Our field crews install and repair fibre links, and dirty connector end faces cause many of their call-backs.
We want a one-click, dry-wiping cleaner pen that each technician carries and throws away when it is spent.

1. It cleans the 2.5 mm ferrules of SC, FC and ST connectors (IEC 61754-4, -13 and -2), both in a port and on a loose plug. The port's sleeve has a 2.5 mm bore; the mouth of an SC adapter is 9.0 x 7.4 mm.
2. Each push wipes the inner 0.25 mm of the end face, which IEC 61300-3-35 inspects, with unused material. The user hears or feels that the wipe is complete.
3. One pen gives at least 600 cleans, and the user can see when it is running out.
4. It presses on the ferrule with less than 8 N, or it pushes back the connector's own spring.
5. A push takes no more than 20 N from one hand, and the pen resets itself.
6. At ports on the panel's face, the tip is no more than 50 mm ahead of the body, for control. Other ports have their stop face up to 55 mm behind the panel, behind gaps of 9 mm.
7. Closed for the pocket, it is no longer than 200 mm; the body is no more than 20 mm across. Mass is 25 g or less.
8. The tip and the cleaning material stay covered in the pocket, and the cover cannot get lost. Use is from -10 to +50 °C.
9. We need 200,000 a year, at a works cost below €3.
10. The maker is an injection moulder that also coils small springs. Its tools run one plastic each. Assembly is by hand at benches, without glue and without setting parts to marks.

---

Positions are x, in mm from the front of the capped pen toward its rear.

**1. What one push has to do**

The push must press, wipe, feed fresh material and signal, all from one hand movement of at most 20 N. The ferrule may feel less than 8 N of that. So the hand's force and the wiping force need separate paths.

Six hundred loose swabs won't fit in a pocket pen. A thread will: 5.2 m of 0.2 mm polyester microfibre runs from a supply reel, over the tip, to a take-up reel.

**2. Port takes the push, spring sets the wipe**

The nozzle's end butts on the port and stands still while the hand drives the body forward 10 mm. A head fixed in the nozzle could pass the whole 20 N to the ferrule. Instead the head slides back up to 3.2 mm against its own buffer spring.

- The spring has 27 coils of 0.45 mm stainless wire, 3.4 mm outside. Its rate is Gd⁴/8D³n = 70,000 x 0.041 / (8 x 25.7 x 27) = 0.52 N/mm.
- It is fitted at 19 mm from 31 mm free, so the preload is 12 x 0.52 = 6.2 N. At the head's stop it gives 6.2 + 3.2 x 0.52 = 7.9 N.

**3. A half turn that doesn't twist the thread**

A thread drawn straight across wipes only a line. Turned half a turn about its centre, it sweeps a disc. The flat of the pressing face is 0.6 mm long between its rounded edges, against the 0.25 mm needed.

A ratchet that always turned the head one way would twist the two legs of thread together: 600 half turns make 300 twists. So the head turns back on release. Two pins in the frame's collar run in two helical grooves on the shaft's 8 mm barrel. With a lead of 18 mm, 10 mm of push gives 10/18 x 360 = 200 degrees. Play takes an estimated 20 of them.

**4. Reels in line, and gears that need no marks**

Side by side, these reels would need 8.8 + 10.8 = 19.6 mm before any wall, and the body may be 20. They stand one behind the other.

A rack on the frame turns a pinion of 4.8 mm pitch radius by 10/4.8 rad = 119 degrees. Two pawls drive the take-up reel past one of four detent slots, so it advances 90 degrees a push. On the 6 mm hub that winds π x 6.2/4 = 4.9 mm; on the full reel, about 8 mm. A stiff arm drops 0.75 mm into the next slot, which is the click.

Pinion and ratchet both have 16 teeth, a multiple of the four slots. Whichever tooth meets the rack, the pawls rest 13 degrees behind a ratchet tooth. That removes the need for marks at the bench.

**5. Two reaches from one cartridge**

A port 55 mm back needs 55 + 10 = 65 mm of nozzle, since the body advances during the push. A fixed nozzle of that length breaks the 50 mm limit. A telescopic nozzle would need a telescopic shaft and would change the length of the thread's path.

So everything inside slides 35 mm as one cartridge. The nozzle stands out 37 or 72 mm. A button frees the latch, whose two ears sit in a front or rear notch of the housing. At 20 N they bear on about 2 x 1.5 x 0.7 = 2.1 mm², or 10 MPa. ABS yields at about 40 MPa, so it carries that even on one ear.

**6. Covering the tip, and using the cover**

The cap also guides loose plugs. Its lid opens on a living hinge, and the ferrule enters a 2.6 mm bore that leads it on to the head. PP suits the 0.25 mm hinge. The tether must be soft, so with one plastic per tool it is a separate TPU piece.

**7. Materials and cost**

Housing, carrier and nozzle are ABS; the carrier is a translucent grade, so that the supply reel shows through the window. Frame, shaft, head, reels and pinion are acetal, for sliding and for springy arms. The cost aim decides that the latch arm, two detent arms and two pawls are moulded into larger pieces, which saves five small springs. Only two wire springs remain.

**Making, at 200,000 a year**

All plastic pieces are injection moulded.

- Housing: one piece, since two shells would need joining along 126 mm. A long core draws rearward with 0.25 degrees of draft, so the main wall grows from 1.1 to 1.6 mm toward the nose.
- Frame: slides form the collar and the back. The collar is cut away behind its pins to let the steel in.
- Carrier: an open box, formed by two mould halves, with through slots round the detent arms.
- Nozzle and guide tube: lying in the parting, on core pins.
- Shaft: four splits round the barrel; the grooves' 45 degree flanks let them draw.
- Head: a one-piece insert forms the tip, so no seam crosses the pressing face.
- Reels: side splits, with slots along the pull.
- Pinion: two slides form the gap between gear and pawls.
- Cap: moulded open, then folded shut.
- Tether: flat in the parting plane.
- Springs: coiled in-house. The return spring is 0.5 mm spring steel, 6 mm outside.
- Bought: antistatic microfibre thread.

**Assembly**

1. Put the buffer spring on the head's stem and snap the head into the shaft's fork.
2. Screw the barrel into the frame's collar. This comes before threading, because no reel passes the closed collar.
3. Wind the supply reel. Thread the strand through shaft and head and back, tie it to the take-up reel and wind three turns. Slide the nozzle over the shaft.
4. Put reels and pinion on the carrier's axles.
5. Close frame and nozzle on to the carrier, with the rack on any tooth.
6. Fit the return spring from the open side.
7. Slide the cartridge into the housing until it latches.
8. Snap the guide tube into the cap, fold the lid shut, fit the cap and press in the tether.

**Check against the brief**

1. Fits: met for SC; FC and ST ports and plugs are to be tested. Head 2.43 mm in the 2.5 sleeve; nozzle 5.5 mm in the 9.0 x 7.4 mouth; guide bore 2.6 mm over the ferrule.
2. Wipe: the 0.6 mm flat covers the zone, and a quarter turn of the take-up reel winds at least 4.9 mm. Cleanliness, the feed at its worst, the half turn under load and the click are to be tested. The click falls at (90 + 13)/119 x 10 = 8.6 mm of push; the head has then turned about 150 degrees, enough for the 0.2 mm thread to cover the zone.
3. Cleans: about 4.9 m is usable, at a mean of 6.5 mm: about 750. Met by calculation. How clearly the reel shows is to be tested.
4. Wiping force: 7.9 N at the stop. To be tested, because 0.1 N leaves little for spring tolerance. Wire 0.01 mm thicker gives 8.6 N, so the preload must come down. Past the stop the ferrule takes the hand's push; the head's give at FC and ST ports has to be worked out.
5. Hand force: estimated at 14 to 16 N, and up to 2 N more if the thread drags. To be tested. The return spring gives 5.6 to 7.8 N to reset the pen; the friction of grooves and pawls must still be set against that.
6. Reach: met. At the short reach the head's tip is 51.5 - 7 = 44.5 mm ahead of the body. At the long one the nozzle's end is 72 mm ahead, and still 62 at the end of the push. Outside the body the nozzle is at most 7.2 mm thick, for gaps of 9.
7. Size and mass: met. 178 mm long, 17.5 mm across body and button, 20 g.
8. Cover: cap, lid and tether provide it; the tether's hold and the temperature range are to be tested.
9. Volume sets the moulded construction. Cost: not costed; moulded-in springs and snap joints serve it. Neither €3 nor the yearly output is shown until mould cycles and bench time, above all for threading, are added up.
10. Maker's limits: met. No glue, no marks, one plastic per tool.

Weak spots, still open:

- The feed margin is thin with a full take-up reel, a long ST ferrule and heat, and is to be tested, once the pawls' grip is calculated against the thread's pull.
- The extended tip has an estimated ±0.7 mm of play. An SC mouth leaves (7.4 - 5.5)/2 = 0.95 mm; FC and ST ports are to be tried.
- The housing wall is only about 0.6 mm under the rear finger scallop, which must be shallower unless a strength sum clears it.
- The tether loops out some 20 mm from the pen's axis. The buyer is to be asked whether that suits the pocket; if not, it must be shortened.

design.py (build123d, millimetres) builds the pieces and their assembly, and ends with product, the parts list, where each made piece names the folder of its shop programs. Its other words: bodies: what moves as one, the first standing still; joins: how the copies of a body hold; joints: a tree, each at 0 in the pose drawn; after: joints that move first; holds_by: the pair that keeps a setting, or hand, or load; loose: taken away before the rest moves; stops: copies that meet at the end of a range; couples: gears, screws, belts and cables; followers: pushed along until they touch; springs: their two ends; cables: drawn only; order: each copy with the way it comes from, and how far; show: about six seconds of the product at work; set: formed after fitting; slings: cloth or cord fast to two bodies; in_place: wound, tied or threaded where it sits; limbs: a latch, tab or flap that bends as part of its piece; yearly: how many are made in a year; spec: the ratings, loads, sizes and flows of such a product; lead: screwed in along its way; tools: tool points with their payload.

FILE: design.py
"""One-click cleaner pen for 2.5 mm fibre ferrules. X runs along the pen, from the cap's lid to the open rear."""
from math import acos, atan, cos, degrees, pi, radians, sin, tan

from build123d import *


PLAY, DRAFT, CORE_DRAFT = 0.2, 0.5, 0.25  # running play; degrees on walls, and on long polished cores
STROKE, RETREAT, WIPE = 10, 3.2, 1  # of a push; the head's whole give, and what an SC port or plug takes of it
GRIP = 0.05  # by which ribs and lands are tight
EXTENSION = 35  # from notch to notch: the nozzle reaches 37 or 72
OVERTRAVEL = (0.3, 0.6)  # behind the rear notch and beyond the front one, so that the latch always drops in

# Housing
LENGTH, SIDE, CORNER = 178, 17, 2
HALF = SIDE / 2
NOSE_X, BODY_X, NOSE_D = 51.5, 59, 8.3
ROOM, ROOM_CORNER, ROOM_X = 14.8, 1.15, 59.4  # bore at the open rear, and its front shoulder
FLUTE_X, FLUTE_W, FLUTE_DEPTH = (60.5, 171), 9, 0.4
WINDOW_X, WINDOW_L, WINDOW_W = 125, 12, 4
SLOT_X, SLOT_W = (121, 175.3), 4.2
NOTCH_X, NOTCH_L, NOTCH_W = 169.5, 2.2, 7.8
SCALLOP_X, SCALLOP_L, SCALLOP_DEPTH = 168.7, 8, 0.5
CHEVRON_X, CHEVRON_PITCH, CHEVRON_W, CHEVRON_H, MARK_DEPTH = 59.6, 5, 3, 10, 0.25

# Nozzle: its end enters the 9 x 7.4 mouth of an SC adapter (IEC 61754-4)
NOZZLE_X, NOZZLE_END_D, NOZZLE_D, STEP_X = 14.5, 5.5, 7.2, (29, 32.5)
NOZZLE_BORE, NOZZLE_REAR_X, FLANGE_X, FLANGE_H = 5.3, 99.1, (96.3, 97.8), 10.6

# Head: enters the split sleeve for 2.5 mm SC, FC and ST ferrules (IEC 61754-4, -13, -2)
TIP_X, TIP_D = 7, 2.43
FACE_D, FACE_W, FACE_ROUND, PINHOLE_D, PINHOLE_X = 1.4, 1, 0.2, 0.45, (7.7, 9)  # the strand crosses the pressing face between two pinholes
HEAD_COLLAR_X, HEAD_COLLAR_D, HEAD_FLATS, STEM_H = (18.5, 19.7), 3.3, 2.3, 2.2
NECK_X, NECK_H, ARROWHEAD_L = (42.7, 47.4), 1, 2

# Shaft
SHAFT_X, SHAFT_D, FORK_X, CHANNEL_W = 38.7, 4.2, 56, NECK_H + PLAY
BARREL_X, BARREL_D, BARREL_BORE, BARREL_WEB = (NOZZLE_REAR_X + PLAY, 114.3), 8, 3, 1.2
THRUST_D = 4.2  # the barrel ends in a small ring, so that the return spring can turn it back
LEAD, STARTS, GROOVE_DEPTH, GROOVE_ROOT = 18, 2, 1, 1.4  # 200 degrees a push; play leaves the head 180

# Carrier and frame
CASE, CASE_CORNER, WALL = 6.75, 0.8, 1  # half the cartridge's side, its chamfer and its wall
INSIDE, FLOOR_Y, PLATE_Y, RIM_Y, PARTITION = 5.8, 5.45, -5.6, -3.25, 1.8
CARRIER_X = (ROOM_X + EXTENSION + OVERTRAVEL[1], 146.2)
COLLAR_X, COLLAR_D, PIN_D = (111.1, BARREL_X[1] + PLAY), 10.4, (1.1, 3)
PIN_X = sum(COLLAR_X) / 2
SUPPLY_X, SUPPLY_Z, TAKEUP_X, AXLE_D, AXLE_TAPER = 126, 1, 139, 3.4, 3
FENCE_R, FENCE_ARC, KEEPER_X, KEEPER_Y, KEEPER_Z = (4.7, 5.8), (190, 95), (129.7, 131.3), 1.2, -2.9
DETENT_L, DETENT_Y, DETENT_Z, DETENT_TIP, CATCH, SLIT = 9.5, 5.3, 4.8, 0.7, 0.5, 0.9  # an arm's length, face, upper edge and end, and its catch before the axle
BRAKE, CLICK = (1.1, 0.8, 0.45), (2.1, 1.05, 0.75)  # the supply and take-up reels' detent arms: width, root, lift
RAIL_X, RAIL_Y, RAIL_Z = 162.8, 0.75, (3.75, 4.85)
STOP_X, HOOK_L, HOOK_LAP = CARRIER_X[1] + STROKE, 2.6, 0.5
BACK_X, BACK_T, BACK_RIM, BACK_SIDE, POST_D, POST_L = 173.7, 1.4, 3.8, 14.2, 4.6, 15
BRIDGE_Y, BRIDGE_SPAN, BARB_X, BARB_Y = -6.1, 11, SLOT_X[1] - OVERTRAVEL[0], -8.2

# Latch: the button frees it at 5 to 7 N
LATCH_X, LATCH_W, LATCH_PRESS = (159.5, 172.5), 7.2, 8  # root and tail, width, degrees pressed in
BUTTON_X, BUTTON_Y, EAR_Y, TAIL_Y, ARROW_X = (164, 167.2), -9, -8.4, -8.1, (156.8, 159.3)

# Reels, ratchet and pinion
SUPPLY, TAKEUP = (8.8, 5, -2.2), (10.8, 6, -0.1)  # diameters of cheeks and hub, and the near side of the winding groove
STUB_D, REEL_Y, WINDING_Y, CHEEK, EYE_D, BRAKE_SLOTS = 4.3, 5.2, 3.7, 0.9, 0.5, 10
CLICK_SLOTS, RATCHET_R, RATCHET_RAMP = 4, (4.2, 4.6), 7  # each push takes the take-up reel on by one slot, and gives one click
PAWL_Y, PAWL_R, PAWL_T, PAWL_ARC = (-2.75, -1.25), 3.3, 0.7, 105
PAWL_POST = (2.4, 1.2)  # length and thickness of the post that carries each pawl
PAWL_LAG = 13  # degrees that the pawls rest behind their teeth
MODULE, PINION_TEETH, PRESSURE_ANGLE, BACKLASH, GEAR_Y = 0.6, 16, radians(20), 0.1, (-5.55, -3.65)
RATCHET_TEETH = PINION_TEETH  # so the pawls rest alike on whichever tooth the pinion meets the rack, and nothing needs timing
WELL_R, WELL_DEPTH = (2, 3.5), 0.6  # in the pinion's outer face, for the gate
PITCH_R = MODULE * PINION_TEETH / 2
STRAND_D, PACK_D = 0.2, 8.5

# Cap, guide tube and tether
CAP_D, CAP_X, SEAM_X, SEAM_W, LID_T, LID_BORE = 8, 22, 6.6, 0.1, 0.9, 6.6
HINGE_Y, HINGE_R, HINGE_T, HINGE_W = 4.6, 0.2, 0.25, 2.4
HINGE_L = pi * (HINGE_R + HINGE_T / 2)
GUIDE_TUBE_D, GUIDE_TUBE_X = 4.4, 1.8
GUIDE_BORE = 2.6  # for a 2.5 mm ferrule (IEC 61754-4)
BUSH_D, BUSH_X, BEAD, BEAD_X = 6.2, (6.2, 10.3), 0.15, (4.8, 8.8)  # a plug butts on the tube's bush; beads for the lid and the cap
GATE_FLAT = 0.6  # depth of a flat under the bush, which keeps the gate's stub clear of the cap
TETHER_D, PEG_X, PEG_D, PEG_BARB = 1, (20.5, 56.3), 1.3, 0.3
TETHER = [(PEG_X[0], 4.2), (22.5, 7.5), (25, 11.5), (28.2, 16.2), (32, 20), (34.6, 19), (32.8, 12.8), (29.6, 7.6), (28.6, 5), (30.4, 4.2), (32.8, 7.8), (35, 12.4),
          (37.2, 13), (38, 9), (39, 5.2), (41.6, 4.6), (42.2, 7), (40, 13), (41.4, 16.5), (44.8, 17.4), (48, 15.2), (51.8, 11.4), (PEG_X[1] - 0.6, 8)]

# Springs: wire, outside diameter, active coils, free length, fitted length
BUFFER = (0.45, 3.4, 27, 31, SHAFT_X - HEAD_COLLAR_X[1])
RETURN = (0.5, 6, 18, 54, BACK_X - CARRIER_X[1])

SUB = Mode.SUBTRACT
STANDING = (Align.CENTER, Align.CENTER, Align.MIN)


def across(x):
    """The plane across the pen at x, drawn in y and z; it faces the rear."""
    return Plane.YZ.offset(x)


def flank(y):
    """The plane along the pen at y, drawn in x and z; it faces the button's side."""
    return Plane.XZ.offset(-y)


def block(x, y, z, mode=Mode.ADD):
    """A box between two values on each axis."""
    with Locations(tuple((a + b) / 2 for a, b in (x, y, z))):
        Box(*(abs(b - a) for a, b in (x, y, z)), mode=mode)


def span(x, width, mode=Mode.ADD, at=0):
    """A rectangle between two values of x."""
    with Locations((sum(x) / 2, at)):
        return Rectangle(x[1] - x[0], width, mode=mode)


def outline(*points, way=1, mode=Mode.ADD):
    """A polygon through the points; way -1 gives its mirror image below the axis."""
    points = [(x, way * y) for x, y in points]
    turning = sum(a[0] * b[1] - a[1] * b[0] for a, b in zip(points, points[1:] + points[:1]))
    Polygon(*(points if turning > 0 else points[::-1]), align=None, mode=mode)


def octagon(side, corner):
    chamfer(Rectangle(side, side).vertices(), corner)


def polar(r, angle):
    return r * cos(radians(angle)), r * sin(radians(angle))


def arc_radius(chord, depth):
    return chord ** 2 / (8 * depth) + depth / 2


def lean(height, draft=DRAFT):
    return height * tan(radians(draft))


def housing_bore():
    """The room for the cartridge, the shoulder that stops its extension, and the nozzle's guide"""
    guide = 2.5
    with BuildPart() as bore:
        with BuildSketch(across(LENGTH)):
            octagon(ROOM, ROOM_CORNER)
        extrude(amount=ROOM_X - LENGTH, taper=CORE_DRAFT)
        for x, side, corner in ((NOSE_X + guide, 8.4, 1.8), (BODY_X, 13.6, 2.2), (ROOM_X, 13.7, 2.2)):
            with BuildSketch(across(x)):
                octagon(side, corner)
        loft(ruled=True)
        with BuildSketch(across(NOSE_X)):
            Circle((NOZZLE_D + PLAY) / 2)
        extrude(amount=guide)
    return bore.part


def make_housing():
    with BuildPart() as housing:
        with BuildSketch(across(BODY_X)) as section:
            octagon(SIDE, CORNER)
        extrude(amount=LENGTH - BODY_X)
        with BuildLine(across(NOSE_X)) as mouth:  # the nose runs from the eight faces to a round mouth
            flat = degrees(atan(1 - CORNER / HALF))
            for angle in range(0, 360, 90):
                CenterArc((0, 0), NOSE_D / 2, angle - flat, 2 * flat)
                CenterArc((0, 0), NOSE_D / 2, angle + flat, 90 - 2 * flat)
        loft([Face(mouth.wire()), section.sketch.face()], ruled=True)
        add(housing_bore(), mode=SUB)
        # Finger flutes
        radius, run = arc_radius(FLUTE_W, FLUTE_DEPTH), FLUTE_X[1] - FLUTE_X[0] - FLUTE_W
        for way in (1, -1):
            plane = Plane((sum(FLUTE_X) / 2, 0, way * (HALF + radius - FLUTE_DEPTH)), (1, 0, 0), (0, -way, 0))
            with BuildSketch(plane):
                SlotCenterToCenter(run, 2 * radius)
                split(bisect_by=Plane.ZX)
            revolve(axis=Axis(plane.origin, (1, 0, 0)), mode=SUB)
        with BuildSketch(Plane.XY.offset(HALF)), Locations((WINDOW_X, 0)):
            SlotOverall(WINDOW_L, WINDOW_W)
        extrude(amount=-CORNER, mode=SUB)
        # Latch slot, with a notch, a scallop and a raised index mark for each reach
        with BuildSketch(flank(-HALF)):
            span(SLOT_X, SLOT_W)
            with Locations((NOTCH_X, 0), (NOTCH_X - EXTENSION, 0)):
                Rectangle(NOTCH_L, NOTCH_W)
        extrude(amount=-CORNER, mode=SUB)
        radius = arc_radius(SCALLOP_L, SCALLOP_DEPTH)
        for x, way in ((SCALLOP_X, 1), (SCALLOP_X - EXTENSION, -1)):
            with Locations((x, SCALLOP_DEPTH - HALF - radius)):
                Cylinder(radius, SIDE, mode=SUB)
            with BuildSketch(flank(SCALLOP_DEPTH - HALF)):
                outline((x, 4.3), (x - 1, 6.1), (x + 1, 6.1), way=way)
            extrude(amount=MARK_DEPTH, both=True)
        with BuildSketch(flank(-HALF)), Locations((CHEVRON_X, 0), (CHEVRON_X + CHEVRON_PITCH, 0)):
            w, h = CHEVRON_W, CHEVRON_H / 2
            outline((0, 0), (w, h), (2 * w, h), (w, 0), (2 * w, -h), (w, -h))
        extrude(amount=-MARK_DEPTH, mode=SUB)
        with BuildSketch(flank(HALF)), Locations((PEG_X[1], 0)):  # hole for the tether's peg
            Circle(PEG_D / 2)
        extrude(amount=HALF, mode=SUB)
    return housing.part


def make_nozzle():
    end, tube, bore = NOZZLE_END_D / 2, NOZZLE_D / 2, NOZZLE_BORE / 2
    guide, chamber, shoulder = TIP_D / 2 + 0.1, HEAD_COLLAR_D / 2 + 0.15, HEAD_COLLAR_X[0] - 0.5  # bores for the head and its collar
    with BuildPart() as nozzle:
        for y in (FLANGE_H / 2 - 0.3, -CASE):  # flange, which is pressed into the carrier and bears on the housing on the open side
            with BuildSketch(flank(0)):
                span(FLANGE_X, FLANGE_H)
            extrude(amount=-y, taper=DRAFT)
        with BuildSketch(across(FLANGE_X[0])):
            Circle(tube - 0.3)
        extrude(amount=NOZZLE_REAR_X - FLANGE_X[0], mode=SUB)
        with BuildSketch() as section:
            outline((NOZZLE_X, guide + 0.03), (NOZZLE_X, end - 0.3), (NOZZLE_X + 0.3, end), (STEP_X[0], end), (STEP_X[1], tube), (NOZZLE_REAR_X, tube),
                    (NOZZLE_REAR_X, bore), (STEP_X[1] + 3, bore - lean(NOZZLE_REAR_X - SHAFT_X, CORE_DRAFT)), (STEP_X[1] + 0.5, chamber + 0.1),
                    (shoulder, chamber), (shoulder, guide))
            fillet(section.vertices().filter_by(lambda v: v.X in STEP_X), 4)
        revolve(axis=Axis.X)
    return nozzle.part


def make_head():
    tip, collar, top = TIP_D / 2, HEAD_COLLAR_D / 2, STEM_H / 2
    front, seat = HEAD_COLLAR_X
    with BuildPart() as head:
        with BuildSketch():
            outline((TIP_X, 0), (TIP_X, FACE_D / 2), (PINHOLE_X[0], tip), (front, tip), (front, collar), (seat, collar), (seat, 0))
        revolve(axis=Axis.X)
        for way in (1, -1):  # flats keep the mould's seam and gate off the sleeve and the nozzle
            block((PINHOLE_X[1], seat), (-collar, collar), (way * HEAD_FLATS / 2, way * collar), SUB)
        with BuildSketch(Plane.XZ):  # flat stem that the shaft turns, and the arrowhead that snaps into its fork
            span((seat, NECK_X[0]), STEM_H)
            span(NECK_X, NECK_H)
            with Locations((NECK_X[1], 0)):
                outline((0, top), (0.5, top), (ARROWHEAD_L, 0.4), (ARROWHEAD_L, -0.4), (0.5, -top), (0, -top))
        extrude(amount=FACE_W / 2, both=True)
        # The strand's way: on each side a slit, a closed pinhole and a rounded notch in the pressing face
        ahead = TIP_X + FACE_ROUND - 0.01
        with BuildSketch(across(ahead)), PolarLocations((FACE_W + PINHOLE_D) / 2, 2):
            Circle(PINHOLE_D / 2)
        extrude(amount=seat - ahead, mode=SUB)
        for start, end in ((PINHOLE_X[1], seat), (ahead, PINHOLE_X[0])):
            with BuildSketch(across(start)) as slits, PolarLocations(FACE_W / 2 + collar / 2, 2):
                SlotOverall(collar, PINHOLE_D)
            extrude(amount=end - start, mode=SUB)
        for way, slit in zip((-1, 1), slits.sketch.faces().sort_by(Axis.Y)):
            revolve(slit, Axis((ahead, way * (FACE_W / 2 - FACE_ROUND), 0), (0, 0, way)), 90, mode=SUB)
    return head.part


def groove():
    """One helical groove about Z; its 45 degree flanks leave four mould splits"""
    root, half, deep = BARREL_D / 2 - GROOVE_DEPTH, GROOVE_ROOT / 2, GROOVE_DEPTH + 0.3
    with BuildPart() as cutter:
        with BuildLine():
            Helix(LEAD, 1.25 * LEAD, root)
        with BuildSketch(Plane.XZ):
            outline((root, -half), (root, half), (root + deep, half + deep), (root + deep, -half - deep))
        sweep(is_frenet=True)
        split(bisect_by=Plane.XY.offset(LEAD - STROKE - 1.7))  # a plain band is left at the barrel's front, for the gate
    return cutter.part


def make_shaft():
    """Carries the head in its socket, leads the strand, and is turned by the collar's pins"""
    r, barrel, bore = SHAFT_D / 2, BARREL_D / 2, BARREL_BORE / 2
    front, rear = BARREL_X
    web, front_journal, rear_journal = front + BARREL_WEB, r + 0.15, NOZZLE_BORE / 2 - 0.14
    with BuildPart() as shaft:
        with BuildSketch():
            outline((SHAFT_X, 0), (SHAFT_X, front_journal), (SHAFT_X + 3, front_journal), (SHAFT_X + 4, r), (front - 7, r), (front - 5, rear_journal),
                    (front, rear_journal), (front, barrel), (rear - 0.5, barrel), (rear, THRUST_D / 2), (rear, bore),
                    (web, bore - lean(rear - web)), (web, 0))
        revolve(axis=Axis.X)
        with BuildSketch(across(SHAFT_X)):  # socket; its floor stops the stem
            Rectangle(FACE_W + PLAY, STEM_H + PLAY)
        extrude(amount=NECK_X[0] + RETREAT - SHAFT_X, taper=CORE_DRAFT, mode=SUB)
        block((NECK_X[1], FORK_X), (-r, r), (-(STEM_H + PLAY) / 2, (STEM_H + PLAY) / 2), SUB)  # long slot; its front end holds the arrowhead against the spring
        with BuildSketch():  # the strand's two channels, which part the fork and pass on into the barrel
            span((SHAFT_X, front), 2 * SHAFT_D)
            span((front, web), BARREL_BORE - 0.5)
            span((FORK_X, web), FACE_W, mode=SUB)
        extrude(amount=CHANNEL_W / 2, both=True, mode=SUB)
        with Locations(across(PIN_X - LEAD)), PolarLocations(0, STARTS, 90):
            add(groove(), mode=SUB)
    return shaft.part


def make_frame():
    lip_y, hook_y, wall_y = RIM_Y - 0.1, RAIL_Y + 0.15, RAIL_Y + 1.8
    front, rear = COLLAR_X
    fit = SLOT_W / 2 - PLAY  # half the width of all that runs in the slot
    with BuildPart() as frame:
        with BuildSketch(across(front)):  # plate and lips
            chamfer(span((-CASE, lip_y), 2 * CASE).vertices().group_by(Axis.X)[0], CASE_CORNER)
            span((PLATE_Y, 0), 2 * INSIDE, mode=SUB)
        extrude(amount=BACK_X + 0.5 - front)
        # Collar, with two whole conical pins; it is cut away behind their middle, so that the mould's halves reach them
        with BuildSketch(across(front)):
            r = COLLAR_D / 2
            Circle(r)
            outline((0, r), (0, -r), (PLATE_Y, -r - lean(-PLATE_Y)), (PLATE_Y, r + lean(-PLATE_Y)))
            span((PLATE_Y, lip_y), 2 * INSIDE)
            Circle(BARREL_D / 2 + 0.15, mode=SUB)
        extrude(amount=rear - front)
        with BuildSketch(flank(0)):
            span((PIN_X, rear + 0.1), BARREL_D + 0.4)
        extrude(amount=CASE, both=True, taper=-DRAFT, mode=SUB)
        with Locations(across(PIN_X)), PolarLocations(BARREL_D / 2 - GROOVE_DEPTH + 0.15, STARTS, 90), Locations(Rot(Y=90)):
            Cone(PIN_D[0] / 2, PIN_D[1] / 2, GROOVE_DEPTH + 0.15, align=STANDING)
        with BuildSketch():
            outline((rear, PLATE_Y), (rear - lean(CASE - PLATE_Y), CASE), (rear + 2, CASE), (rear + 2, PLATE_Y))
        extrude(amount=INSIDE, both=True, mode=SUB)
        # Rack, under the upper lip
        pitch, slope, root = pi * MODULE, tan(PRESSURE_ANGLE), INSIDE - PITCH_R
        with BuildSketch(flank(PLATE_Y)), Locations([(TAKEUP_X + (k + 0.5) * pitch, PITCH_R) for k in range(-2, 8)]):
            w = (pitch - BACKLASH) / 4
            outline((MODULE * slope - w, -MODULE), (w - MODULE * slope, -MODULE), (w + root * slope, root), (-w - root * slope, root))
        extrude(amount=PLATE_Y - lip_y)
        # Side walls that stop the stroke, each with a hook over a rail of the carrier, and a rib between them at the latch's root
        block((LATCH_X[0], BACK_X + 0.5), (-CASE, PLATE_Y), (-INSIDE, INSIDE), SUB)
        block((LATCH_X[0] - 1.2, LATCH_X[0]), (PLATE_Y, lip_y - 0.5), (-INSIDE, INSIDE))
        catch, buried = RAIL_Z[1] - HOOK_LAP, INSIDE + PLAY
        for way in (1, -1):
            with BuildSketch(flank(lip_y)):
                span((STOP_X, BACK_X + 0.5), CASE - INSIDE, at=way * (CASE + INSIDE) / 2)
            extrude(amount=lip_y - wall_y, taper=DRAFT)
            with BuildSketch(across(LATCH_X[0] + PLAY)):
                outline((hook_y, buried), (hook_y, catch), (hook_y + 0.4, catch), (wall_y, catch + 0.75), (wall_y, buried), way=way)
            extrude(amount=HOOK_L)
        # Back, with the spring's post and a springy bridge whose barb stops at the slot's rear end
        edge = -BACK_SIDE / 2
        with BuildSketch(across(BACK_X)):
            octagon(BACK_SIDE, 1.1)
        extrude(amount=BACK_RIM, taper=DRAFT)
        for y, depth in (((BRIDGE_Y, BRIDGE_Y + SLIT), BACK_RIM), ((BRIDGE_Y + SLIT + BACK_T, BRIDGE_SPAN / 2), BACK_RIM - BACK_T)):
            with BuildSketch(across(BACK_X + BACK_RIM)):
                span(y, BRIDGE_SPAN)
            extrude(amount=-depth, taper=DRAFT, mode=SUB)
        with BuildSketch():
            outline((BACK_X, BRIDGE_Y + SLIT), (BACK_X, -edge), (BACK_X + lean(BACK_SIDE), -edge))
        extrude(amount=INSIDE, both=True, mode=SUB)
        with BuildSketch(across(BACK_X + PLAY)):
            Circle(POST_D / 2)
        extrude(amount=LATCH_X[1] - BACK_X - PLAY, taper=10)
        with BuildSketch():
            outline((BACK_X, edge + PLAY), (BACK_X, edge - PLAY), (BARB_X - 0.3, BARB_Y), (BARB_X, BARB_Y), (BARB_X, edge + PLAY))
        extrude(amount=fit, both=True)
        # Latch arm, with its button, ears, diamond and arrow
        block(LATCH_X, (-CASE, PLATE_Y), (-LATCH_W / 2, LATCH_W / 2))
        ear = (NOTCH_X - NOTCH_L / 2 + PLAY, NOTCH_X + NOTCH_L / 2 - 0.1)
        with BuildSketch():
            outline((BUTTON_X[0], -CASE), (BUTTON_X[1], BUTTON_Y), (ear[1], BUTTON_Y), (ear[1], TAIL_Y), (LATCH_X[1], TAIL_Y), (LATCH_X[1], -CASE))
        extrude(amount=fit, both=True)
        block(ear, (EAR_Y, -CASE), (-LATCH_W / 2, LATCH_W / 2))
        with BuildSketch(flank(BUTTON_Y)), Locations((SCALLOP_X, 0)):
            outline((-1, 0), (0, -1.5), (1, 0), (0, 1.5))
        extrude(amount=-0.8, mode=SUB)
        with BuildSketch(flank(-CASE)):
            outline((ARROW_X[0], 0), (ARROW_X[1], -fit), (ARROW_X[1], fit))
        extrude(amount=0.6)
    return frame.part

def make_carrier():
    """The reel box, open toward the frame."""
    front, rear = CARRIER_X
    thrust_x, seat = COLLAR_X[1], (NOZZLE_D - GRIP) / 2
    with BuildPart() as carrier:
        with BuildSketch(flank(RIM_Y)):
            span(CARRIER_X, 2 * CASE)
        extrude(amount=RIM_Y - CASE, taper=DRAFT)
        chamfer(carrier.edges().filter_by(Axis.X).group_by(Axis.Y)[-1], CASE_CORNER - 0.1)
        with BuildSketch(flank(RIM_Y)):  # rooms for the nozzle's flange, which two ribs press against the web behind it, for the barrel and for the reels
            span((FLANGE_X[0] - PLAY, FLANGE_X[1] + lean(-RIM_Y)), 2 * INSIDE)
            with Locations((FLANGE_X[0] + GRIP - 0.5, 0)), GridLocations(0, FLANGE_H - 1.6, 1, 2):
                Circle(0.5, mode=SUB)
            span((NOZZLE_REAR_X, thrust_x), 2 * INSIDE)
            span((thrust_x + PARTITION, rear - WALL), 2 * INSIDE)
        extrude(amount=RIM_Y - FLOOR_Y, taper=DRAFT, mode=SUB)
        with BuildSketch(across(front)):  # seats for the nozzle
            Circle(seat)
            outline((0, seat), (0, -seat), (RIM_Y, -seat - 0.1), (RIM_Y, seat + 0.1))
        extrude(amount=NOZZLE_REAR_X + PLAY - front, mode=SUB)
        block((thrust_x, thrust_x + PARTITION), (PLATE_Y + PLAY, RIM_Y), (0.1 - INSIDE, INSIDE - 0.1))  # guides between the frame's lips
        block((rear - WALL, rear), (PLATE_Y + PLAY, RIM_Y), (0.1 - INSIDE, PITCH_R - MODULE - PLAY))
        with BuildSketch(flank(PLATE_Y)) as slit:  # slit for the strand, rounded where its legs part
            span((thrust_x - 0.5, thrust_x + PARTITION), 1.7)
            span((thrust_x + PARTITION, thrust_x + PARTITION + 0.5), 4.4)
            fillet(slit.vertices().group_by(Axis.X)[1].sort_by(Axis.Y)[1:3], 1)
        extrude(amount=PLATE_Y - 2, taper=DRAFT, mode=SUB)
        with BuildSketch(flank(FLOOR_Y)), Locations((SUPPLY_X, SUPPLY_Z), (TAKEUP_X, 0)):  # axles
            Circle(AXLE_D / 2)
        extrude(amount=FLOOR_Y - PLATE_Y - 0.3, taper=AXLE_TAPER)
        with BuildSketch(flank(FLOOR_Y)):  # fence that leads the used strand round the fresh pack
            with BuildLine(mode=Mode.PRIVATE):
                arc = CenterArc((SUPPLY_X, SUPPLY_Z), sum(FENCE_R) / 2, *FENCE_ARC)
            SlotArc(arc, FENCE_R[1] - FENCE_R[0])
        extrude(amount=FLOOR_Y - SUPPLY[2] + CHEEK, taper=DRAFT)
        block(KEEPER_X, (KEEPER_Y - WALL, KEEPER_Y), (-INSIDE, KEEPER_Z))  # keeper that holds it in line with the take-up reel, above a window in the floor
        block(KEEPER_X, (KEEPER_Y, CASE), (0.1 - INSIDE, KEEPER_Z), SUB)
        # Detent arms, cut free from the floor; each lets its reel turn one way. The soft one brakes the supply reel; the stiff one strikes the take-up reel
        for x, (width, root, lift) in ((SUPPLY_X, BRAKE), (TAKEUP_X, CLICK)):
            start, nub, end, middle = x - DETENT_L, x - CATCH + 0.05, x + 0.8, DETENT_Z - width / 2
            with BuildSketch(flank(CASE)):
                span((start, end + SLIT), width + 2 * SLIT, at=middle)
            extrude(amount=CASE - FLOOR_Y, mode=SUB)
            with BuildSketch(Plane.XY.offset(middle)):
                outline((start - WALL, DETENT_Y + root), (start - WALL, DETENT_Y), (nub, DETENT_Y), (nub, REEL_Y - lift), (end - 0.1, DETENT_Y), (end, DETENT_Y),
                        (end, DETENT_Y + DETENT_TIP), (start, DETENT_Y + root))
            extrude(amount=width / 2, both=True)
        with BuildSketch(flank(RIM_Y)):  # rails, which snap under the frame's hooks
            for way in (1, -1):
                span((rear - 0.5, RAIL_X), RAIL_Z[1] - RAIL_Z[0], at=way * sum(RAIL_Z) / 2)
        extrude(amount=RIM_Y - RAIL_Y, taper=DRAFT)
        with BuildSketch(across(rear - 0.5)):  # ribbed spring post
            Rectangle(POST_D, WALL)
            Rectangle(WALL, POST_D)
            Circle(POST_D / 2, mode=Mode.INTERSECT)
        extrude(amount=POST_L)
    return carrier.part


def axle_bore(y):
    """The radius of a bore that runs on the tapered axle at y."""
    return (AXLE_D + PLAY) / 2 - lean(FLOOR_Y - y, AXLE_TAPER)


def reel(cheek_d, hub_d, near, end_y, count, *ramp):
    """Hub and cheeks about Y. Each slot in the far cheek is a sheer drop, from which the ramp's points lead out"""
    hub, rim, stub = hub_d / 2, cheek_d / 2, STUB_D / 2
    with BuildPart() as spool:
        with BuildSketch():
            outline((axle_bore(REEL_Y), REEL_Y), (rim, REEL_Y), (rim, WINDING_Y + 0.1), (hub, WINDING_Y), (hub, near), (rim, near - 0.1), (rim, near - CHEEK),
                    (stub, near - CHEEK), (stub - 0.05, end_y), (axle_bore(end_y), end_y))
        revolve(axis=Axis.Y)
        with BuildSketch(Plane.XY.offset(stub + 0.15)), Locations((-CATCH, REEL_Y)):
            outline((0, 0), *ramp)
        slot = extrude(amount=rim, mode=Mode.PRIVATE)
        add([slot.rotate(Axis.Y, k * 360 / count) for k in range(count)], mode=SUB)
    return spool.part


def make_supply_reel():
    _, hub_d, near = SUPPLY
    with BuildPart() as supply:
        add(reel(*SUPPLY, GEAR_Y[0], BRAKE_SLOTS, (0, -BRAKE[2]), (1.3, 0)))
        with BuildSketch(flank(near)), Locations((0, hub_d / 2 + EYE_D)):  # the strand's end is knotted behind this eye
            Circle(EYE_D / 2)
        extrude(amount=CHEEK, mode=SUB)
    return supply.part


def make_takeup_reel():
    cheek_d, hub_d, near = TAKEUP
    crest, floor = RATCHET_R
    with BuildPart() as takeup:
        add(reel(*TAKEUP, PAWL_Y[0], CLICK_SLOTS, (0, -CLICK[2]), (1.4, -CLICK[2]), (3.1, 0)))
        with BuildSketch(flank(PAWL_Y[0])):  # ratchet ring
            Circle(cheek_d / 2)
            Circle(floor, mode=SUB)
            with PolarLocations(0, RATCHET_TEETH, PAWL_ARC + PAWL_LAG):
                outline((crest, 0), (floor + PLAY, 0), polar(floor + PLAY, RATCHET_RAMP), polar(floor, RATCHET_RAMP))
        extrude(amount=PAWL_Y[0] - near + CHEEK)
        with Locations((hub_d / 2 - 0.7, (near + WINDING_Y) / 2)):  # the strand is drawn through this eye in the hub and tied
            Cylinder(EYE_D / 2, hub_d, mode=SUB)
    return takeup.part


def make_pinion():
    """Involute pinion, with two curved pawls on posts"""
    base, tip, root = PITCH_R * cos(PRESSURE_ANGLE), PITCH_R + MODULE, PITCH_R - 1.25 * MODULE
    outer, inner = PAWL_R + PAWL_T / 2, PAWL_R - PAWL_T / 2

    def tooth_flank(r, way):
        roll = acos(base / r)
        return polar(r, way * degrees((pi * MODULE - BACKLASH) / (4 * PITCH_R) + tan(PRESSURE_ANGLE) - PRESSURE_ANGLE - tan(roll) + roll))

    with BuildLine() as tooth:
        for way in (1, -1):
            ThreePointArc(*[tooth_flank(r, way) for r in (base, PITCH_R, tip)])
        Line(tooth_flank(tip, 1), tooth_flank(tip, -1))
        Polyline(tooth_flank(base, 1), (0, 0), tooth_flank(base, -1))
    with BuildLine() as pawl:
        ThreePointArc(*[polar(outer, angle) for angle in (0, 45, PAWL_ARC - 22)])
        Polyline(polar(outer, PAWL_ARC - 22), polar(RATCHET_R[1] - 0.1, PAWL_ARC), polar(inner, PAWL_ARC))
        ThreePointArc(*[polar(inner, angle) for angle in (PAWL_ARC, 45, 0)])
        Line(polar(inner, 0), polar(outer, 0))
    with BuildPart() as pinion:
        with BuildSketch(flank(GEAR_Y[1])):
            Circle(root)
            with PolarLocations(0, PINION_TEETH):
                add(Face(tooth.wire()))
        extrude(amount=GEAR_Y[1] - GEAR_Y[0])
        with BuildSketch(flank(GEAR_Y[0])):
            Circle(WELL_R[1])
            Circle(WELL_R[0], mode=SUB)
        extrude(amount=-WELL_DEPTH, mode=SUB)
        with BuildSketch(flank(GEAR_Y[1])):
            Circle(STUB_D / 2 - 0.05)
        extrude(amount=GEAR_Y[1] - PAWL_Y[0] + 0.05)
        with BuildSketch(flank(GEAR_Y[1])), PolarLocations(outer - 0.65, 2), Locations((0, (PAWL_POST[1] - PAWL_POST[0]) / 2)):
            SlotOverall(*PAWL_POST, rotation=90)
        extrude(amount=GEAR_Y[1] - PAWL_Y[1])
        with BuildSketch(flank(PAWL_Y[1])), PolarLocations(0, 2):
            add(Face(pawl.wire()))
        extrude(amount=PAWL_Y[1] - PAWL_Y[0])
        with BuildSketch(flank(PAWL_Y[0])):
            Circle(axle_bore(PAWL_Y[0]))
        extrude(amount=PAWL_Y[0] - GEAR_Y[0], taper=AXLE_TAPER, mode=SUB)
    return pinion.part


def make_strand():
    """The fresh strand on the supply reel, drawn as a solid pack"""
    _, hub_d, near = SUPPLY
    with BuildPart() as pack:
        with BuildSketch(flank(WINDING_Y)):
            Circle(PACK_D / 2)
            Circle(hub_d / 2, mode=SUB)
        extrude(amount=WINDING_Y - near)
    return pack.part


def hinge_lug(way):
    """What carries the living hinge, on the cap (1) or its lid (-1)."""
    foot = CAP_D / 2 - 0.4
    outline(*[(SEAM_X + way * x, y) for x, y in ((HINGE_R, foot), (HINGE_R, HINGE_Y), (HINGE_R + HINGE_T, HINGE_Y), (1.5, foot))])


def lid():
    outer, bore, tube, rim = CAP_D / 2, LID_BORE / 2, GUIDE_TUBE_D / 2, SEAM_X - SEAM_W / 2
    with BuildPart() as cup:
        with BuildSketch() as section:
            outline((0, 0), (0, outer - lean(rim)), (rim, outer), (rim, bore), (LID_T, bore - lean(rim)), (LID_T, 0))
            fillet(section.vertices().group_by(Axis.X)[0].sort_by(Axis.Y)[-1], 0.5)
        revolve(axis=Axis.X)
        with BuildSketch(across(LID_T)):  # two ribs, whose notches snap over the guide tube's bead; the lid opens at 5 to 8 N
            Rectangle(0.7, LID_BORE + 0.3)
        extrude(amount=BUSH_X[0] - PLAY - LID_T, taper=2 * DRAFT)
        with BuildSketch(Plane.XZ):
            x = BEAD_X[0]
            for way in (1, -1):
                outline((LID_T, 0), (LID_T, tube), (x - 1, tube + 0.03), (x - 0.3, tube + BEAD + 0.03), (x + 0.1, tube + BEAD + 0.03), (x + 0.65, tube),
                        (x + 0.8, tube), (rim, tube + 0.3), (rim, 0), way=way)
        extrude(amount=1, both=True, mode=SUB)
        with BuildSketch():
            hinge_lug(-1)
        extrude(amount=HINGE_W / 2, both=True)
        with BuildSketch(across(rim)):  # thumb tab
            with Locations((0.6 - outer, 0)):
                Ellipse(1.7, 2.4)
            Circle(outer - 0.3, mode=SUB)
        extrude(amount=-LID_T)
    return cup.part


def make_cap(opened=False):
    """Cap, living hinge and lid are one moulding. It leaves the mould opened, so the lid stays out of a plug's way."""
    outer, bush, grip, front, bead = CAP_D / 2, BUSH_D / 2, NOZZLE_END_D / 2, SEAM_X + SEAM_W / 2, BEAD_X[1]
    with BuildPart() as cap:
        with BuildSketch() as section:  # seats for the guide tube and the nozzle, and the shoulder between them
            outline((front, bush + 0.03), (front, outer), (CAP_X, outer - lean(CAP_X - front)), (CAP_X, grip + 0.2), (NOZZLE_X, grip + 0.12), (NOZZLE_X, grip - 0.9), (BUSH_X[1], grip - 1),
                    (BUSH_X[1], bush - 0.03), (bead + 0.7, bush), (bead, bush + BEAD), (bead - 0.3, bush))
            fillet(section.vertices().group_by(Axis.X)[-1].sort_by(Axis.Y)[-1], 0.3)
        revolve(axis=Axis.X)
        with BuildSketch(Plane.XZ), Locations((CAP_X, 0)):  # two lands grip the nozzle; they run out from the shoulder, so that the bore draws freely
            for way in (1, -1):
                outline((NOZZLE_X - CAP_X, grip + 0.25), (NOZZLE_X - CAP_X, grip - GRIP), (-2, grip - GRIP), (-0.5, grip + 0.25), way=way)
        extrude(amount=1.3, both=True)
        with BuildSketch(flank(outer)), Locations((PEG_X[0], 0)):  # hole for the tether's peg, and room for its barb
            Circle(PEG_D / 2)
        extrude(amount=outer, mode=SUB)
        with BuildSketch(across(CAP_X)):
            span((0, outer - 0.75), 2.1)
        extrude(amount=PEG_X[0] - 1.1 - CAP_X, taper=DRAFT, mode=SUB)
        with BuildSketch():
            with Locations((SEAM_X, HINGE_Y)):
                if opened:
                    span((HINGE_R, HINGE_R + HINGE_T), HINGE_L, at=HINGE_L / 2)
                else:
                    Circle(HINGE_R + HINGE_T)
                    Circle(HINGE_R, mode=SUB)
                    span((-1, 1), 1, SUB, at=-0.5)
            hinge_lug(1)
        extrude(amount=HINGE_W / 2, both=True)
        add(lid().rotate(Axis((SEAM_X, HINGE_Y + HINGE_L / 2, 0), (0, 0, 1)), 180 if opened else 0))
    return cap.part


def make_guide_tube():
    """Leads a loose ferrule on to the head."""
    tube, bore, bush = GUIDE_TUBE_D / 2, GUIDE_BORE / 2, BUSH_D / 2
    (front, rear), (ridge, barb) = BUSH_X, BEAD_X
    with BuildPart() as guide:
        with BuildSketch():
            outline((GUIDE_TUBE_X, bore + 0.15), (GUIDE_TUBE_X, tube - 0.5), (GUIDE_TUBE_X + 0.9, tube),
                    (ridge - 0.8, tube), (ridge - 0.2, tube + BEAD), (ridge + 0.1, tube + BEAD), (ridge + 0.55, tube), (front, tube), (front, bush),
                    (barb - 0.3, bush), (barb, bush + BEAD), (barb + 0.7, bush), (rear, bush - 0.2),
                    (rear, bore + 0.3), (rear - 0.4, bore), (GUIDE_TUBE_X + 0.3, bore))
        revolve(axis=Axis.X)
        block(BUSH_X, (-bush, bush), (-BUSH_D, GATE_FLAT - bush), SUB)
    return guide.part


def make_tether():
    """A soft cord, moulded flat, with a collar and a barb that squeezes through its hole at each end."""
    slope = Vector(NOSE_D / 2 - HALF, BODY_X - NOSE_X)  # square to the nose's face
    r = PEG_D / 2
    with BuildPart() as tether:
        with BuildLine() as cord:
            Spline(*TETHER, tangents=((0.3, 1), -slope))
        with BuildSketch(Plane(cord.line @ 0, (0, 0, 1), cord.line % 0)):
            Circle(TETHER_D / 2)
        sweep()
        with Locations(Plane((PEG_X[1], 7, 0), z_dir=slope)):  # collars
            Cylinder(1.2, 1.3, align=STANDING)
        with BuildSketch(flank(CAP_D / 2 - 0.1)), Locations((PEG_X[0], 0)):
            Circle(1.1)
        extrude(amount=-0.6)
        for x, top, barb, tip in ((PEG_X[0], 4.3, 3.22, 2.78), (PEG_X[1], 7.5, 4.85, 3.9)):  # pegs
            with BuildSketch(), Locations((x, 0)):
                outline((0, top), (r, top), (r, barb), (r + PEG_BARB, barb), (r + PEG_BARB, barb - 0.15), (r - 0.1, tip), (0, tip))
            revolve(axis=Axis((x, 0, 0), (0, 1, 0)))
    return tether.part


def make_spring(wire, outer, coils, free, fitted):
    with BuildPart() as spring:
        with BuildSketch():
            Circle(outer / 2)
            Circle(outer / 2 - wire, mode=SUB)
        extrude(amount=fitted)
    return spring.part


def on(x, y=0, z=0):
    """A point of the pen as it lies on the floor."""
    return [x, y, HALF + z]


if __name__ == "__main__":
    axis, along = Pos(on(0)), Rot(Y=90)
    assembly = Compound(children=[
        axis * make_housing(),  # Housing-1
        axis * make_frame(),  # Frame-1
        axis * make_carrier(),  # Carrier-1
        axis * make_nozzle(),  # Nozzle-1
        axis * make_shaft(),  # Shaft-1
        axis * make_head(),  # Head-1
        Pos(on(HEAD_COLLAR_X[1])) * along * make_spring(*BUFFER),  # Buffer spring-1
        Pos(on(CARRIER_X[1])) * along * make_spring(*RETURN),  # Return spring-1
        Pos(on(SUPPLY_X, 0, SUPPLY_Z)) * make_supply_reel(),  # Supply reel-1
        Pos(on(SUPPLY_X, 0, SUPPLY_Z)) * make_strand(),  # Cleaning strand-1
        Pos(on(TAKEUP_X)) * make_takeup_reel(),  # Take-up reel-1
        Pos(on(TAKEUP_X)) * make_pinion(),  # Pinion-1
        axis * make_cap(),  # Guide cap-1
        axis * make_guide_tube(),  # Guide tube-1
        axis * make_tether(),  # Tether-1
    ])

REAR, FRONT, FAR, NEAR, UP = [1, 0, 0], [-1, 0, 0], [0, 1, 0], [0, -1, 0], [0, 0, 1]
SIDES = (("upper", 1), ("lower", -1))
EXTEND = [-OVERTRAVEL[0], EXTENSION + OVERTRAVEL[1]]
FEED = 360 / CLICK_SLOTS  # degrees of the take-up reel a click
UNWIND = FEED * (TAKEUP[1] + STRAND_D) / PACK_D  # and of the full supply reel
CHANNEL = [("shaft", BARREL_X[0] + 2), ("shaft", FORK_X), ("head", SHAFT_X), ("head", TIP_X + FACE_ROUND)]  # floors that the strand lies on
LANE = KEEPER_Y + STRAND_D / 2  # of the used strand


def limb(name, copy, x, y, z, root, axis, angle):
    return {"name": name, "of": copy, "box": [[pick(side) for side in (x, y, z)] for pick in (min, max)], "at": on(*root), "axis": axis, "range": [0, angle]}


product = {
    "name": "One-click fibre connector cleaner pen, 2.5 mm",
    "yearly": 200000,
    "pieces": {
        "Housing": {"folder": "housing", "material": "ABS", "finish": "#ebe8e8 plastic"},
        "Frame": {"folder": "frame", "material": "acetal (POM)", "finish": "black plastic"},
        "Carrier": {"folder": "carrier", "material": "ABS", "finish": "#c8605a plastic"},  # a translucent grade, through which the reel shows in the window
        "Nozzle": {"folder": "nozzle", "material": "ABS", "finish": "#1f9a5c plastic"},
        "Shaft": {"folder": "shaft", "material": "acetal (POM)", "finish": "white plastic"},
        "Head": {"folder": "head", "material": "acetal (POM)", "finish": "black plastic"},  # an antistatic grade
        "Buffer spring": {"folder": "buffer_spring", "material": "stainless steel 304", "finish": "stainless steel"},
        "Return spring": {"folder": "return_spring", "material": "spring steel", "finish": "steel"},
        "Supply reel": {"folder": "supply_reel", "material": "acetal (POM)", "finish": "#c8403a plastic"},
        "Cleaning strand": {"bought": "antistatic polyester microfibre thread 0.2 mm x 5.2 m", "material": "fabric", "finish": "white fabric", "grams": 0.2},
        "Take-up reel": {"folder": "takeup_reel", "material": "acetal (POM)", "finish": "white plastic"},
        "Pinion": {"folder": "pinion", "material": "acetal (POM)", "finish": "white plastic"},
        "Guide cap": {"folder": "guide_cap", "material": "PP", "finish": "clear", "set": True},
        "Guide tube": {"folder": "guide_tube", "material": "PP", "finish": "clear"},
        "Tether": {"folder": "tether", "material": "TPU", "finish": "#f4f2ec plastic"},
    },
    "bodies": {"housing": ["Housing-1"], "frame": ["Frame-1"], "carrier": ["Carrier-1", "Nozzle-1", "Return spring-1"], "shaft": ["Shaft-1", "Buffer spring-1"],
               "head": ["Head-1"], "pinion": ["Pinion-1"], "take-up": ["Take-up reel-1"], "supply": ["Supply reel-1", "Cleaning strand-1"],
               "cap": ["Guide cap-1", "Guide tube-1", "Tether-1"]},
    "joins": [["Nozzle-1", "Carrier-1", "press"], ["Guide tube-1", "Guide cap-1", "snap"], ["Tether-1", "Guide cap-1", "snap"], ["Cleaning strand-1", "Supply reel-1", "linked"]],
    "joints": [
        {"name": "extend", "type": "slide", "on": "housing", "moves": "frame", "at": on(NOTCH_X), "axis": FRONT, "range": EXTEND,
         "after": {"button": LATCH_PRESS}, "holds_by": ["Frame-1", "Housing-1"]},
        {"name": "push", "type": "slide", "on": "frame", "moves": "carrier", "at": on(SUPPLY_X), "axis": REAR, "range": [0, STROKE]},
        {"name": "turn", "type": "hinge", "on": "carrier", "moves": "shaft", "at": on(BARREL_X[0]), "axis": REAR},
        {"name": "retreat", "type": "slide", "on": "shaft", "moves": "head", "at": on(SHAFT_X), "axis": REAR, "range": [0, RETREAT]},
        {"name": "wind", "type": "hinge", "on": "carrier", "moves": "pinion", "at": on(TAKEUP_X), "axis": NEAR},
        # Both reels turn one way only: the pawls drive the take-up reel, its detent holds it while they skip, and the strand pulls the supply reel
        {"name": "overrun", "type": "hinge", "on": "pinion", "moves": "take-up", "at": on(TAKEUP_X), "axis": NEAR, "holds_by": ["Pinion-1", "Take-up reel-1"]},
        {"name": "unwind", "type": "hinge", "on": "carrier", "moves": "supply", "at": on(SUPPLY_X, 0, SUPPLY_Z), "axis": NEAR, "holds_by": ["Carrier-1", "Supply reel-1"]},
        {"name": "uncap", "type": "slide", "on": "carrier", "moves": "cap", "at": on(NOZZLE_X), "axis": FRONT, "range": [0, 20], "loose": True},  # it sticks by its two lands
    ],
    "stops": [{"joint": joint, "at": at, "between": between} for joint, at, between in (
        ("push", 0, ["Carrier-1", "Frame-1"]), ("push", STROKE, ["Carrier-1", "Frame-1"]), ("extend", EXTEND[0], ["Frame-1", "Housing-1"]),
        ("extend", EXTEND[1], ["Carrier-1", "Housing-1"]), ("retreat", 0, ["Head-1", "upper prong"]), ("retreat", RETREAT, ["Head-1", "upper prong"]))],
    "couples": [{"follows": "turn", "drive": "push", "ratio": 360 / LEAD, "between": ["Shaft-1", "Frame-1"], "starts": STARTS},
                {"follows": "wind", "drive": "push", "ratio": degrees(1 / PITCH_R), "between": ["Pinion-1", "Frame-1"]}],

    "limbs": [
        limb("button", "Frame-1", (LATCH_X[0] + 0.05, LATCH_X[1] + 0.3), (-SIDE, PLATE_Y + 0.1), (-LATCH_W / 2 - 0.5, LATCH_W / 2 + 0.5), (LATCH_X[0], (PLATE_Y - CASE) / 2), UP, LATCH_PRESS),
        limb("lid", "Guide cap-1", (-1, SEAM_X), (-6, 6), (-5, 5), (SEAM_X, HINGE_Y + HINGE_L / 2), [0, 0, -1], 180),  # a living hinge, which folds
        *[limb(f"{name} prong", "Shaft-1", (SHAFT_X - 1, FORK_X - 0.05), (-3, 3), (0, 3 * way), (FORK_X, 0, way * (STEM_H + SHAFT_D) / 4), [0, way, 0], 4) for name, way in SIDES],
        *[limb(f"{name} rail", "Carrier-1", (CARRIER_X[1] + 0.05, RAIL_X + 1), (PLATE_Y, CASE), (3 * way, CASE * way),
               (CARRIER_X[1], (RIM_Y + RAIL_Y) / 2, way * sum(RAIL_Z) / 2), [0, way, 0], 3) for name, way in SIDES],
        *[limb(f"{name} pawl", "Pinion-1", (-2 * way, 5 * way), (PAWL_Y[0] - 0.05, 0), (way * (PAWL_POST[1] / 2 + 0.05), 5 * way),
               (TAKEUP_X + way * PAWL_R, PAWL_Y[0], way * PAWL_POST[1] / 2), NEAR, 10) for name, way in SIDES],
        *[limb(name, "Carrier-1", (x - DETENT_L, x + 1.2), (REEL_Y - 1, CASE), (DETENT_Z - width - 0.4, DETENT_Z + 0.4),
               (x - DETENT_L, DETENT_Y + root / 2, DETENT_Z - width / 2), UP, degrees((lift + 0.05) / (DETENT_L - CATCH)))
          for name, x, (width, root, lift) in (("supply detent", SUPPLY_X, BRAKE), ("take-up detent", TAKEUP_X, CLICK))],
    ],
    "followers": [{"joint": arm, "between": [arm, other], "toward": -1} for arm, other in (
        ("upper pawl", "Take-up reel-1"), ("lower pawl", "Take-up reel-1"), ("take-up detent", "Take-up reel-1"), ("supply detent", "Supply reel-1"))],
    "springs": [{"copy": "Buffer spring-1", "from": ["head", on(HEAD_COLLAR_X[1])], "to": ["upper prong", on(SHAFT_X)]},
                {"copy": "Return spring-1", "from": ["carrier", on(CARRIER_X[1])], "to": ["frame", on(BACK_X)]}],
    "slings": [["Tether-1", "cap", "housing"]],  # its second peg snaps into the housing's nose
    "cables": [{"d": STRAND_D, "finish": "white fabric", "through": [  # the strand, from the supply reel over the tip to the take-up reel
        ["carrier", on(SUPPLY_X - 2, LANE, SUPPLY_Z + PACK_D / 2 - 0.4), [-1, 0, -0.5]], ["carrier", on(COLLAR_X[1] + PARTITION / 2, 0.9, 0.7), FRONT],
        *[[body, on(x, (FACE_W + STRAND_D) / 2), FRONT] for body, x in CHANNEL], ["head", on(TIP_X - STRAND_D / 2), NEAR],
        *[[body, on(x, -(FACE_W + STRAND_D) / 2), REAR] for body, x in CHANNEL[::-1]], ["carrier", on(COLLAR_X[1] + PARTITION / 2, -0.3, -0.7), REAR],
        *[["carrier", on(SUPPLY_X + x, LANE, SUPPLY_Z + z), [-z, 0, x]] for x, z in (polar(FENCE_R[1] + STRAND_D / 2, angle) for angle in (230, 275))],
        ["carrier", on(TAKEUP_X + 0.4, LANE, -(TAKEUP[1] + STRAND_D) / 2), [1, 0, 0.15]]]}],
    "order": [  # the strand is threaded through the spindle and both pinholes once the barrel is in the collar and before the nozzle goes on, tied to the take-up reel and wound three turns
        {"put": ["Housing-1"]},
        {"group": "spindle", "steps": [{"put": ["Head-1"]}, {"put": ["Buffer spring-1"], "from": REAR, "travel": 31}, {"put": ["Shaft-1"], "from": REAR, "travel": 14}]},
        {"group": "drive", "steps": [{"put": ["Frame-1"]}, {"put": ["@spindle"], "from": FRONT, "travel": 6, "lead": LEAD, "at": on(0)},
                                     {"put": ["Nozzle-1"], "from": FRONT, "travel": 95}]},
        {"group": "supply", "steps": [{"put": ["Supply reel-1"]}, {"put": ["Cleaning strand-1"], "in_place": "wound"}]},
        {"group": "cartridge", "steps": [{"put": ["Carrier-1"]}, {"put": ["@supply"], "from": NEAR, "travel": 12}, {"put": ["Take-up reel-1"], "from": NEAR, "travel": 12},
                                         {"put": ["Pinion-1"], "from": NEAR, "travel": 6}, {"put": ["@drive"], "from": NEAR, "travel": 15},
                                         {"put": ["Return spring-1"], "from": FAR, "travel": 12}]},  # last, from the open side: fed on to the long post, then let on to the short one
        {"put": ["@cartridge"], "from": REAR, "travel": 172},  # the frame's bridge bows, and its barb snaps into the slot
        {"group": "cap", "steps": [{"put": ["Guide tube-1"]}, {"put": ["Guide cap-1"], "from": REAR, "travel": 12}]},
        {"put": ["@cap"], "from": FRONT, "travel": 20},
        {"put": ["Tether-1"], "from": FAR, "travel": 6},
    ],
    "show": [
        {"move": {"lid": 170}, "seconds": 0.5}, {"move": {"retreat": WIPE}, "seconds": 0.2},  # a loose plug, through the cap
        {"move": {"push": STROKE, "overrun": -PAWL_LAG, "unwind": UNWIND}, "seconds": 0.6}, {"move": {"push": 0, "overrun": FEED, "retreat": 0}, "seconds": 0.5},
        {"move": {"lid": 0}, "seconds": 0.4}, {"move": {"uncap": 20}, "seconds": 0.5},  # a recessed port
        {"move": {"button": LATCH_PRESS}, "seconds": 0.3}, {"move": {"extend": EXTENSION}, "seconds": 0.9}, {"move": {"button": 0}, "seconds": 0.2},
        {"move": {"retreat": WIPE}, "seconds": 0.2}, {"move": {"push": STROKE, "overrun": FEED - PAWL_LAG, "unwind": 2 * UNWIND}, "seconds": 0.9},
        {"move": {"push": 0, "overrun": 2 * FEED, "retreat": 0}, "seconds": 0.8},
    ],
    "spec": {"size": [LENGTH, None, SIDE], "grams": 20,
             "mates": [["Head-1", "SC adapter sleeve 2.5"], ["Nozzle-1", "SC adapter mouth"], ["Guide tube-1", "SC ferrule 2.5"]],
             "swap": {"pull": REAR, "grip": "Housing-1", "tools": False},
             "work": [{"drive": "push", "by": "hand", "out": "turn", "travel": 180}],
             "loads": [{"joint": "push", "newtons": 15}, {"on": "Nozzle-1", "newtons": 15, "way": REAR, "at": on(NOZZLE_X)}]},
}
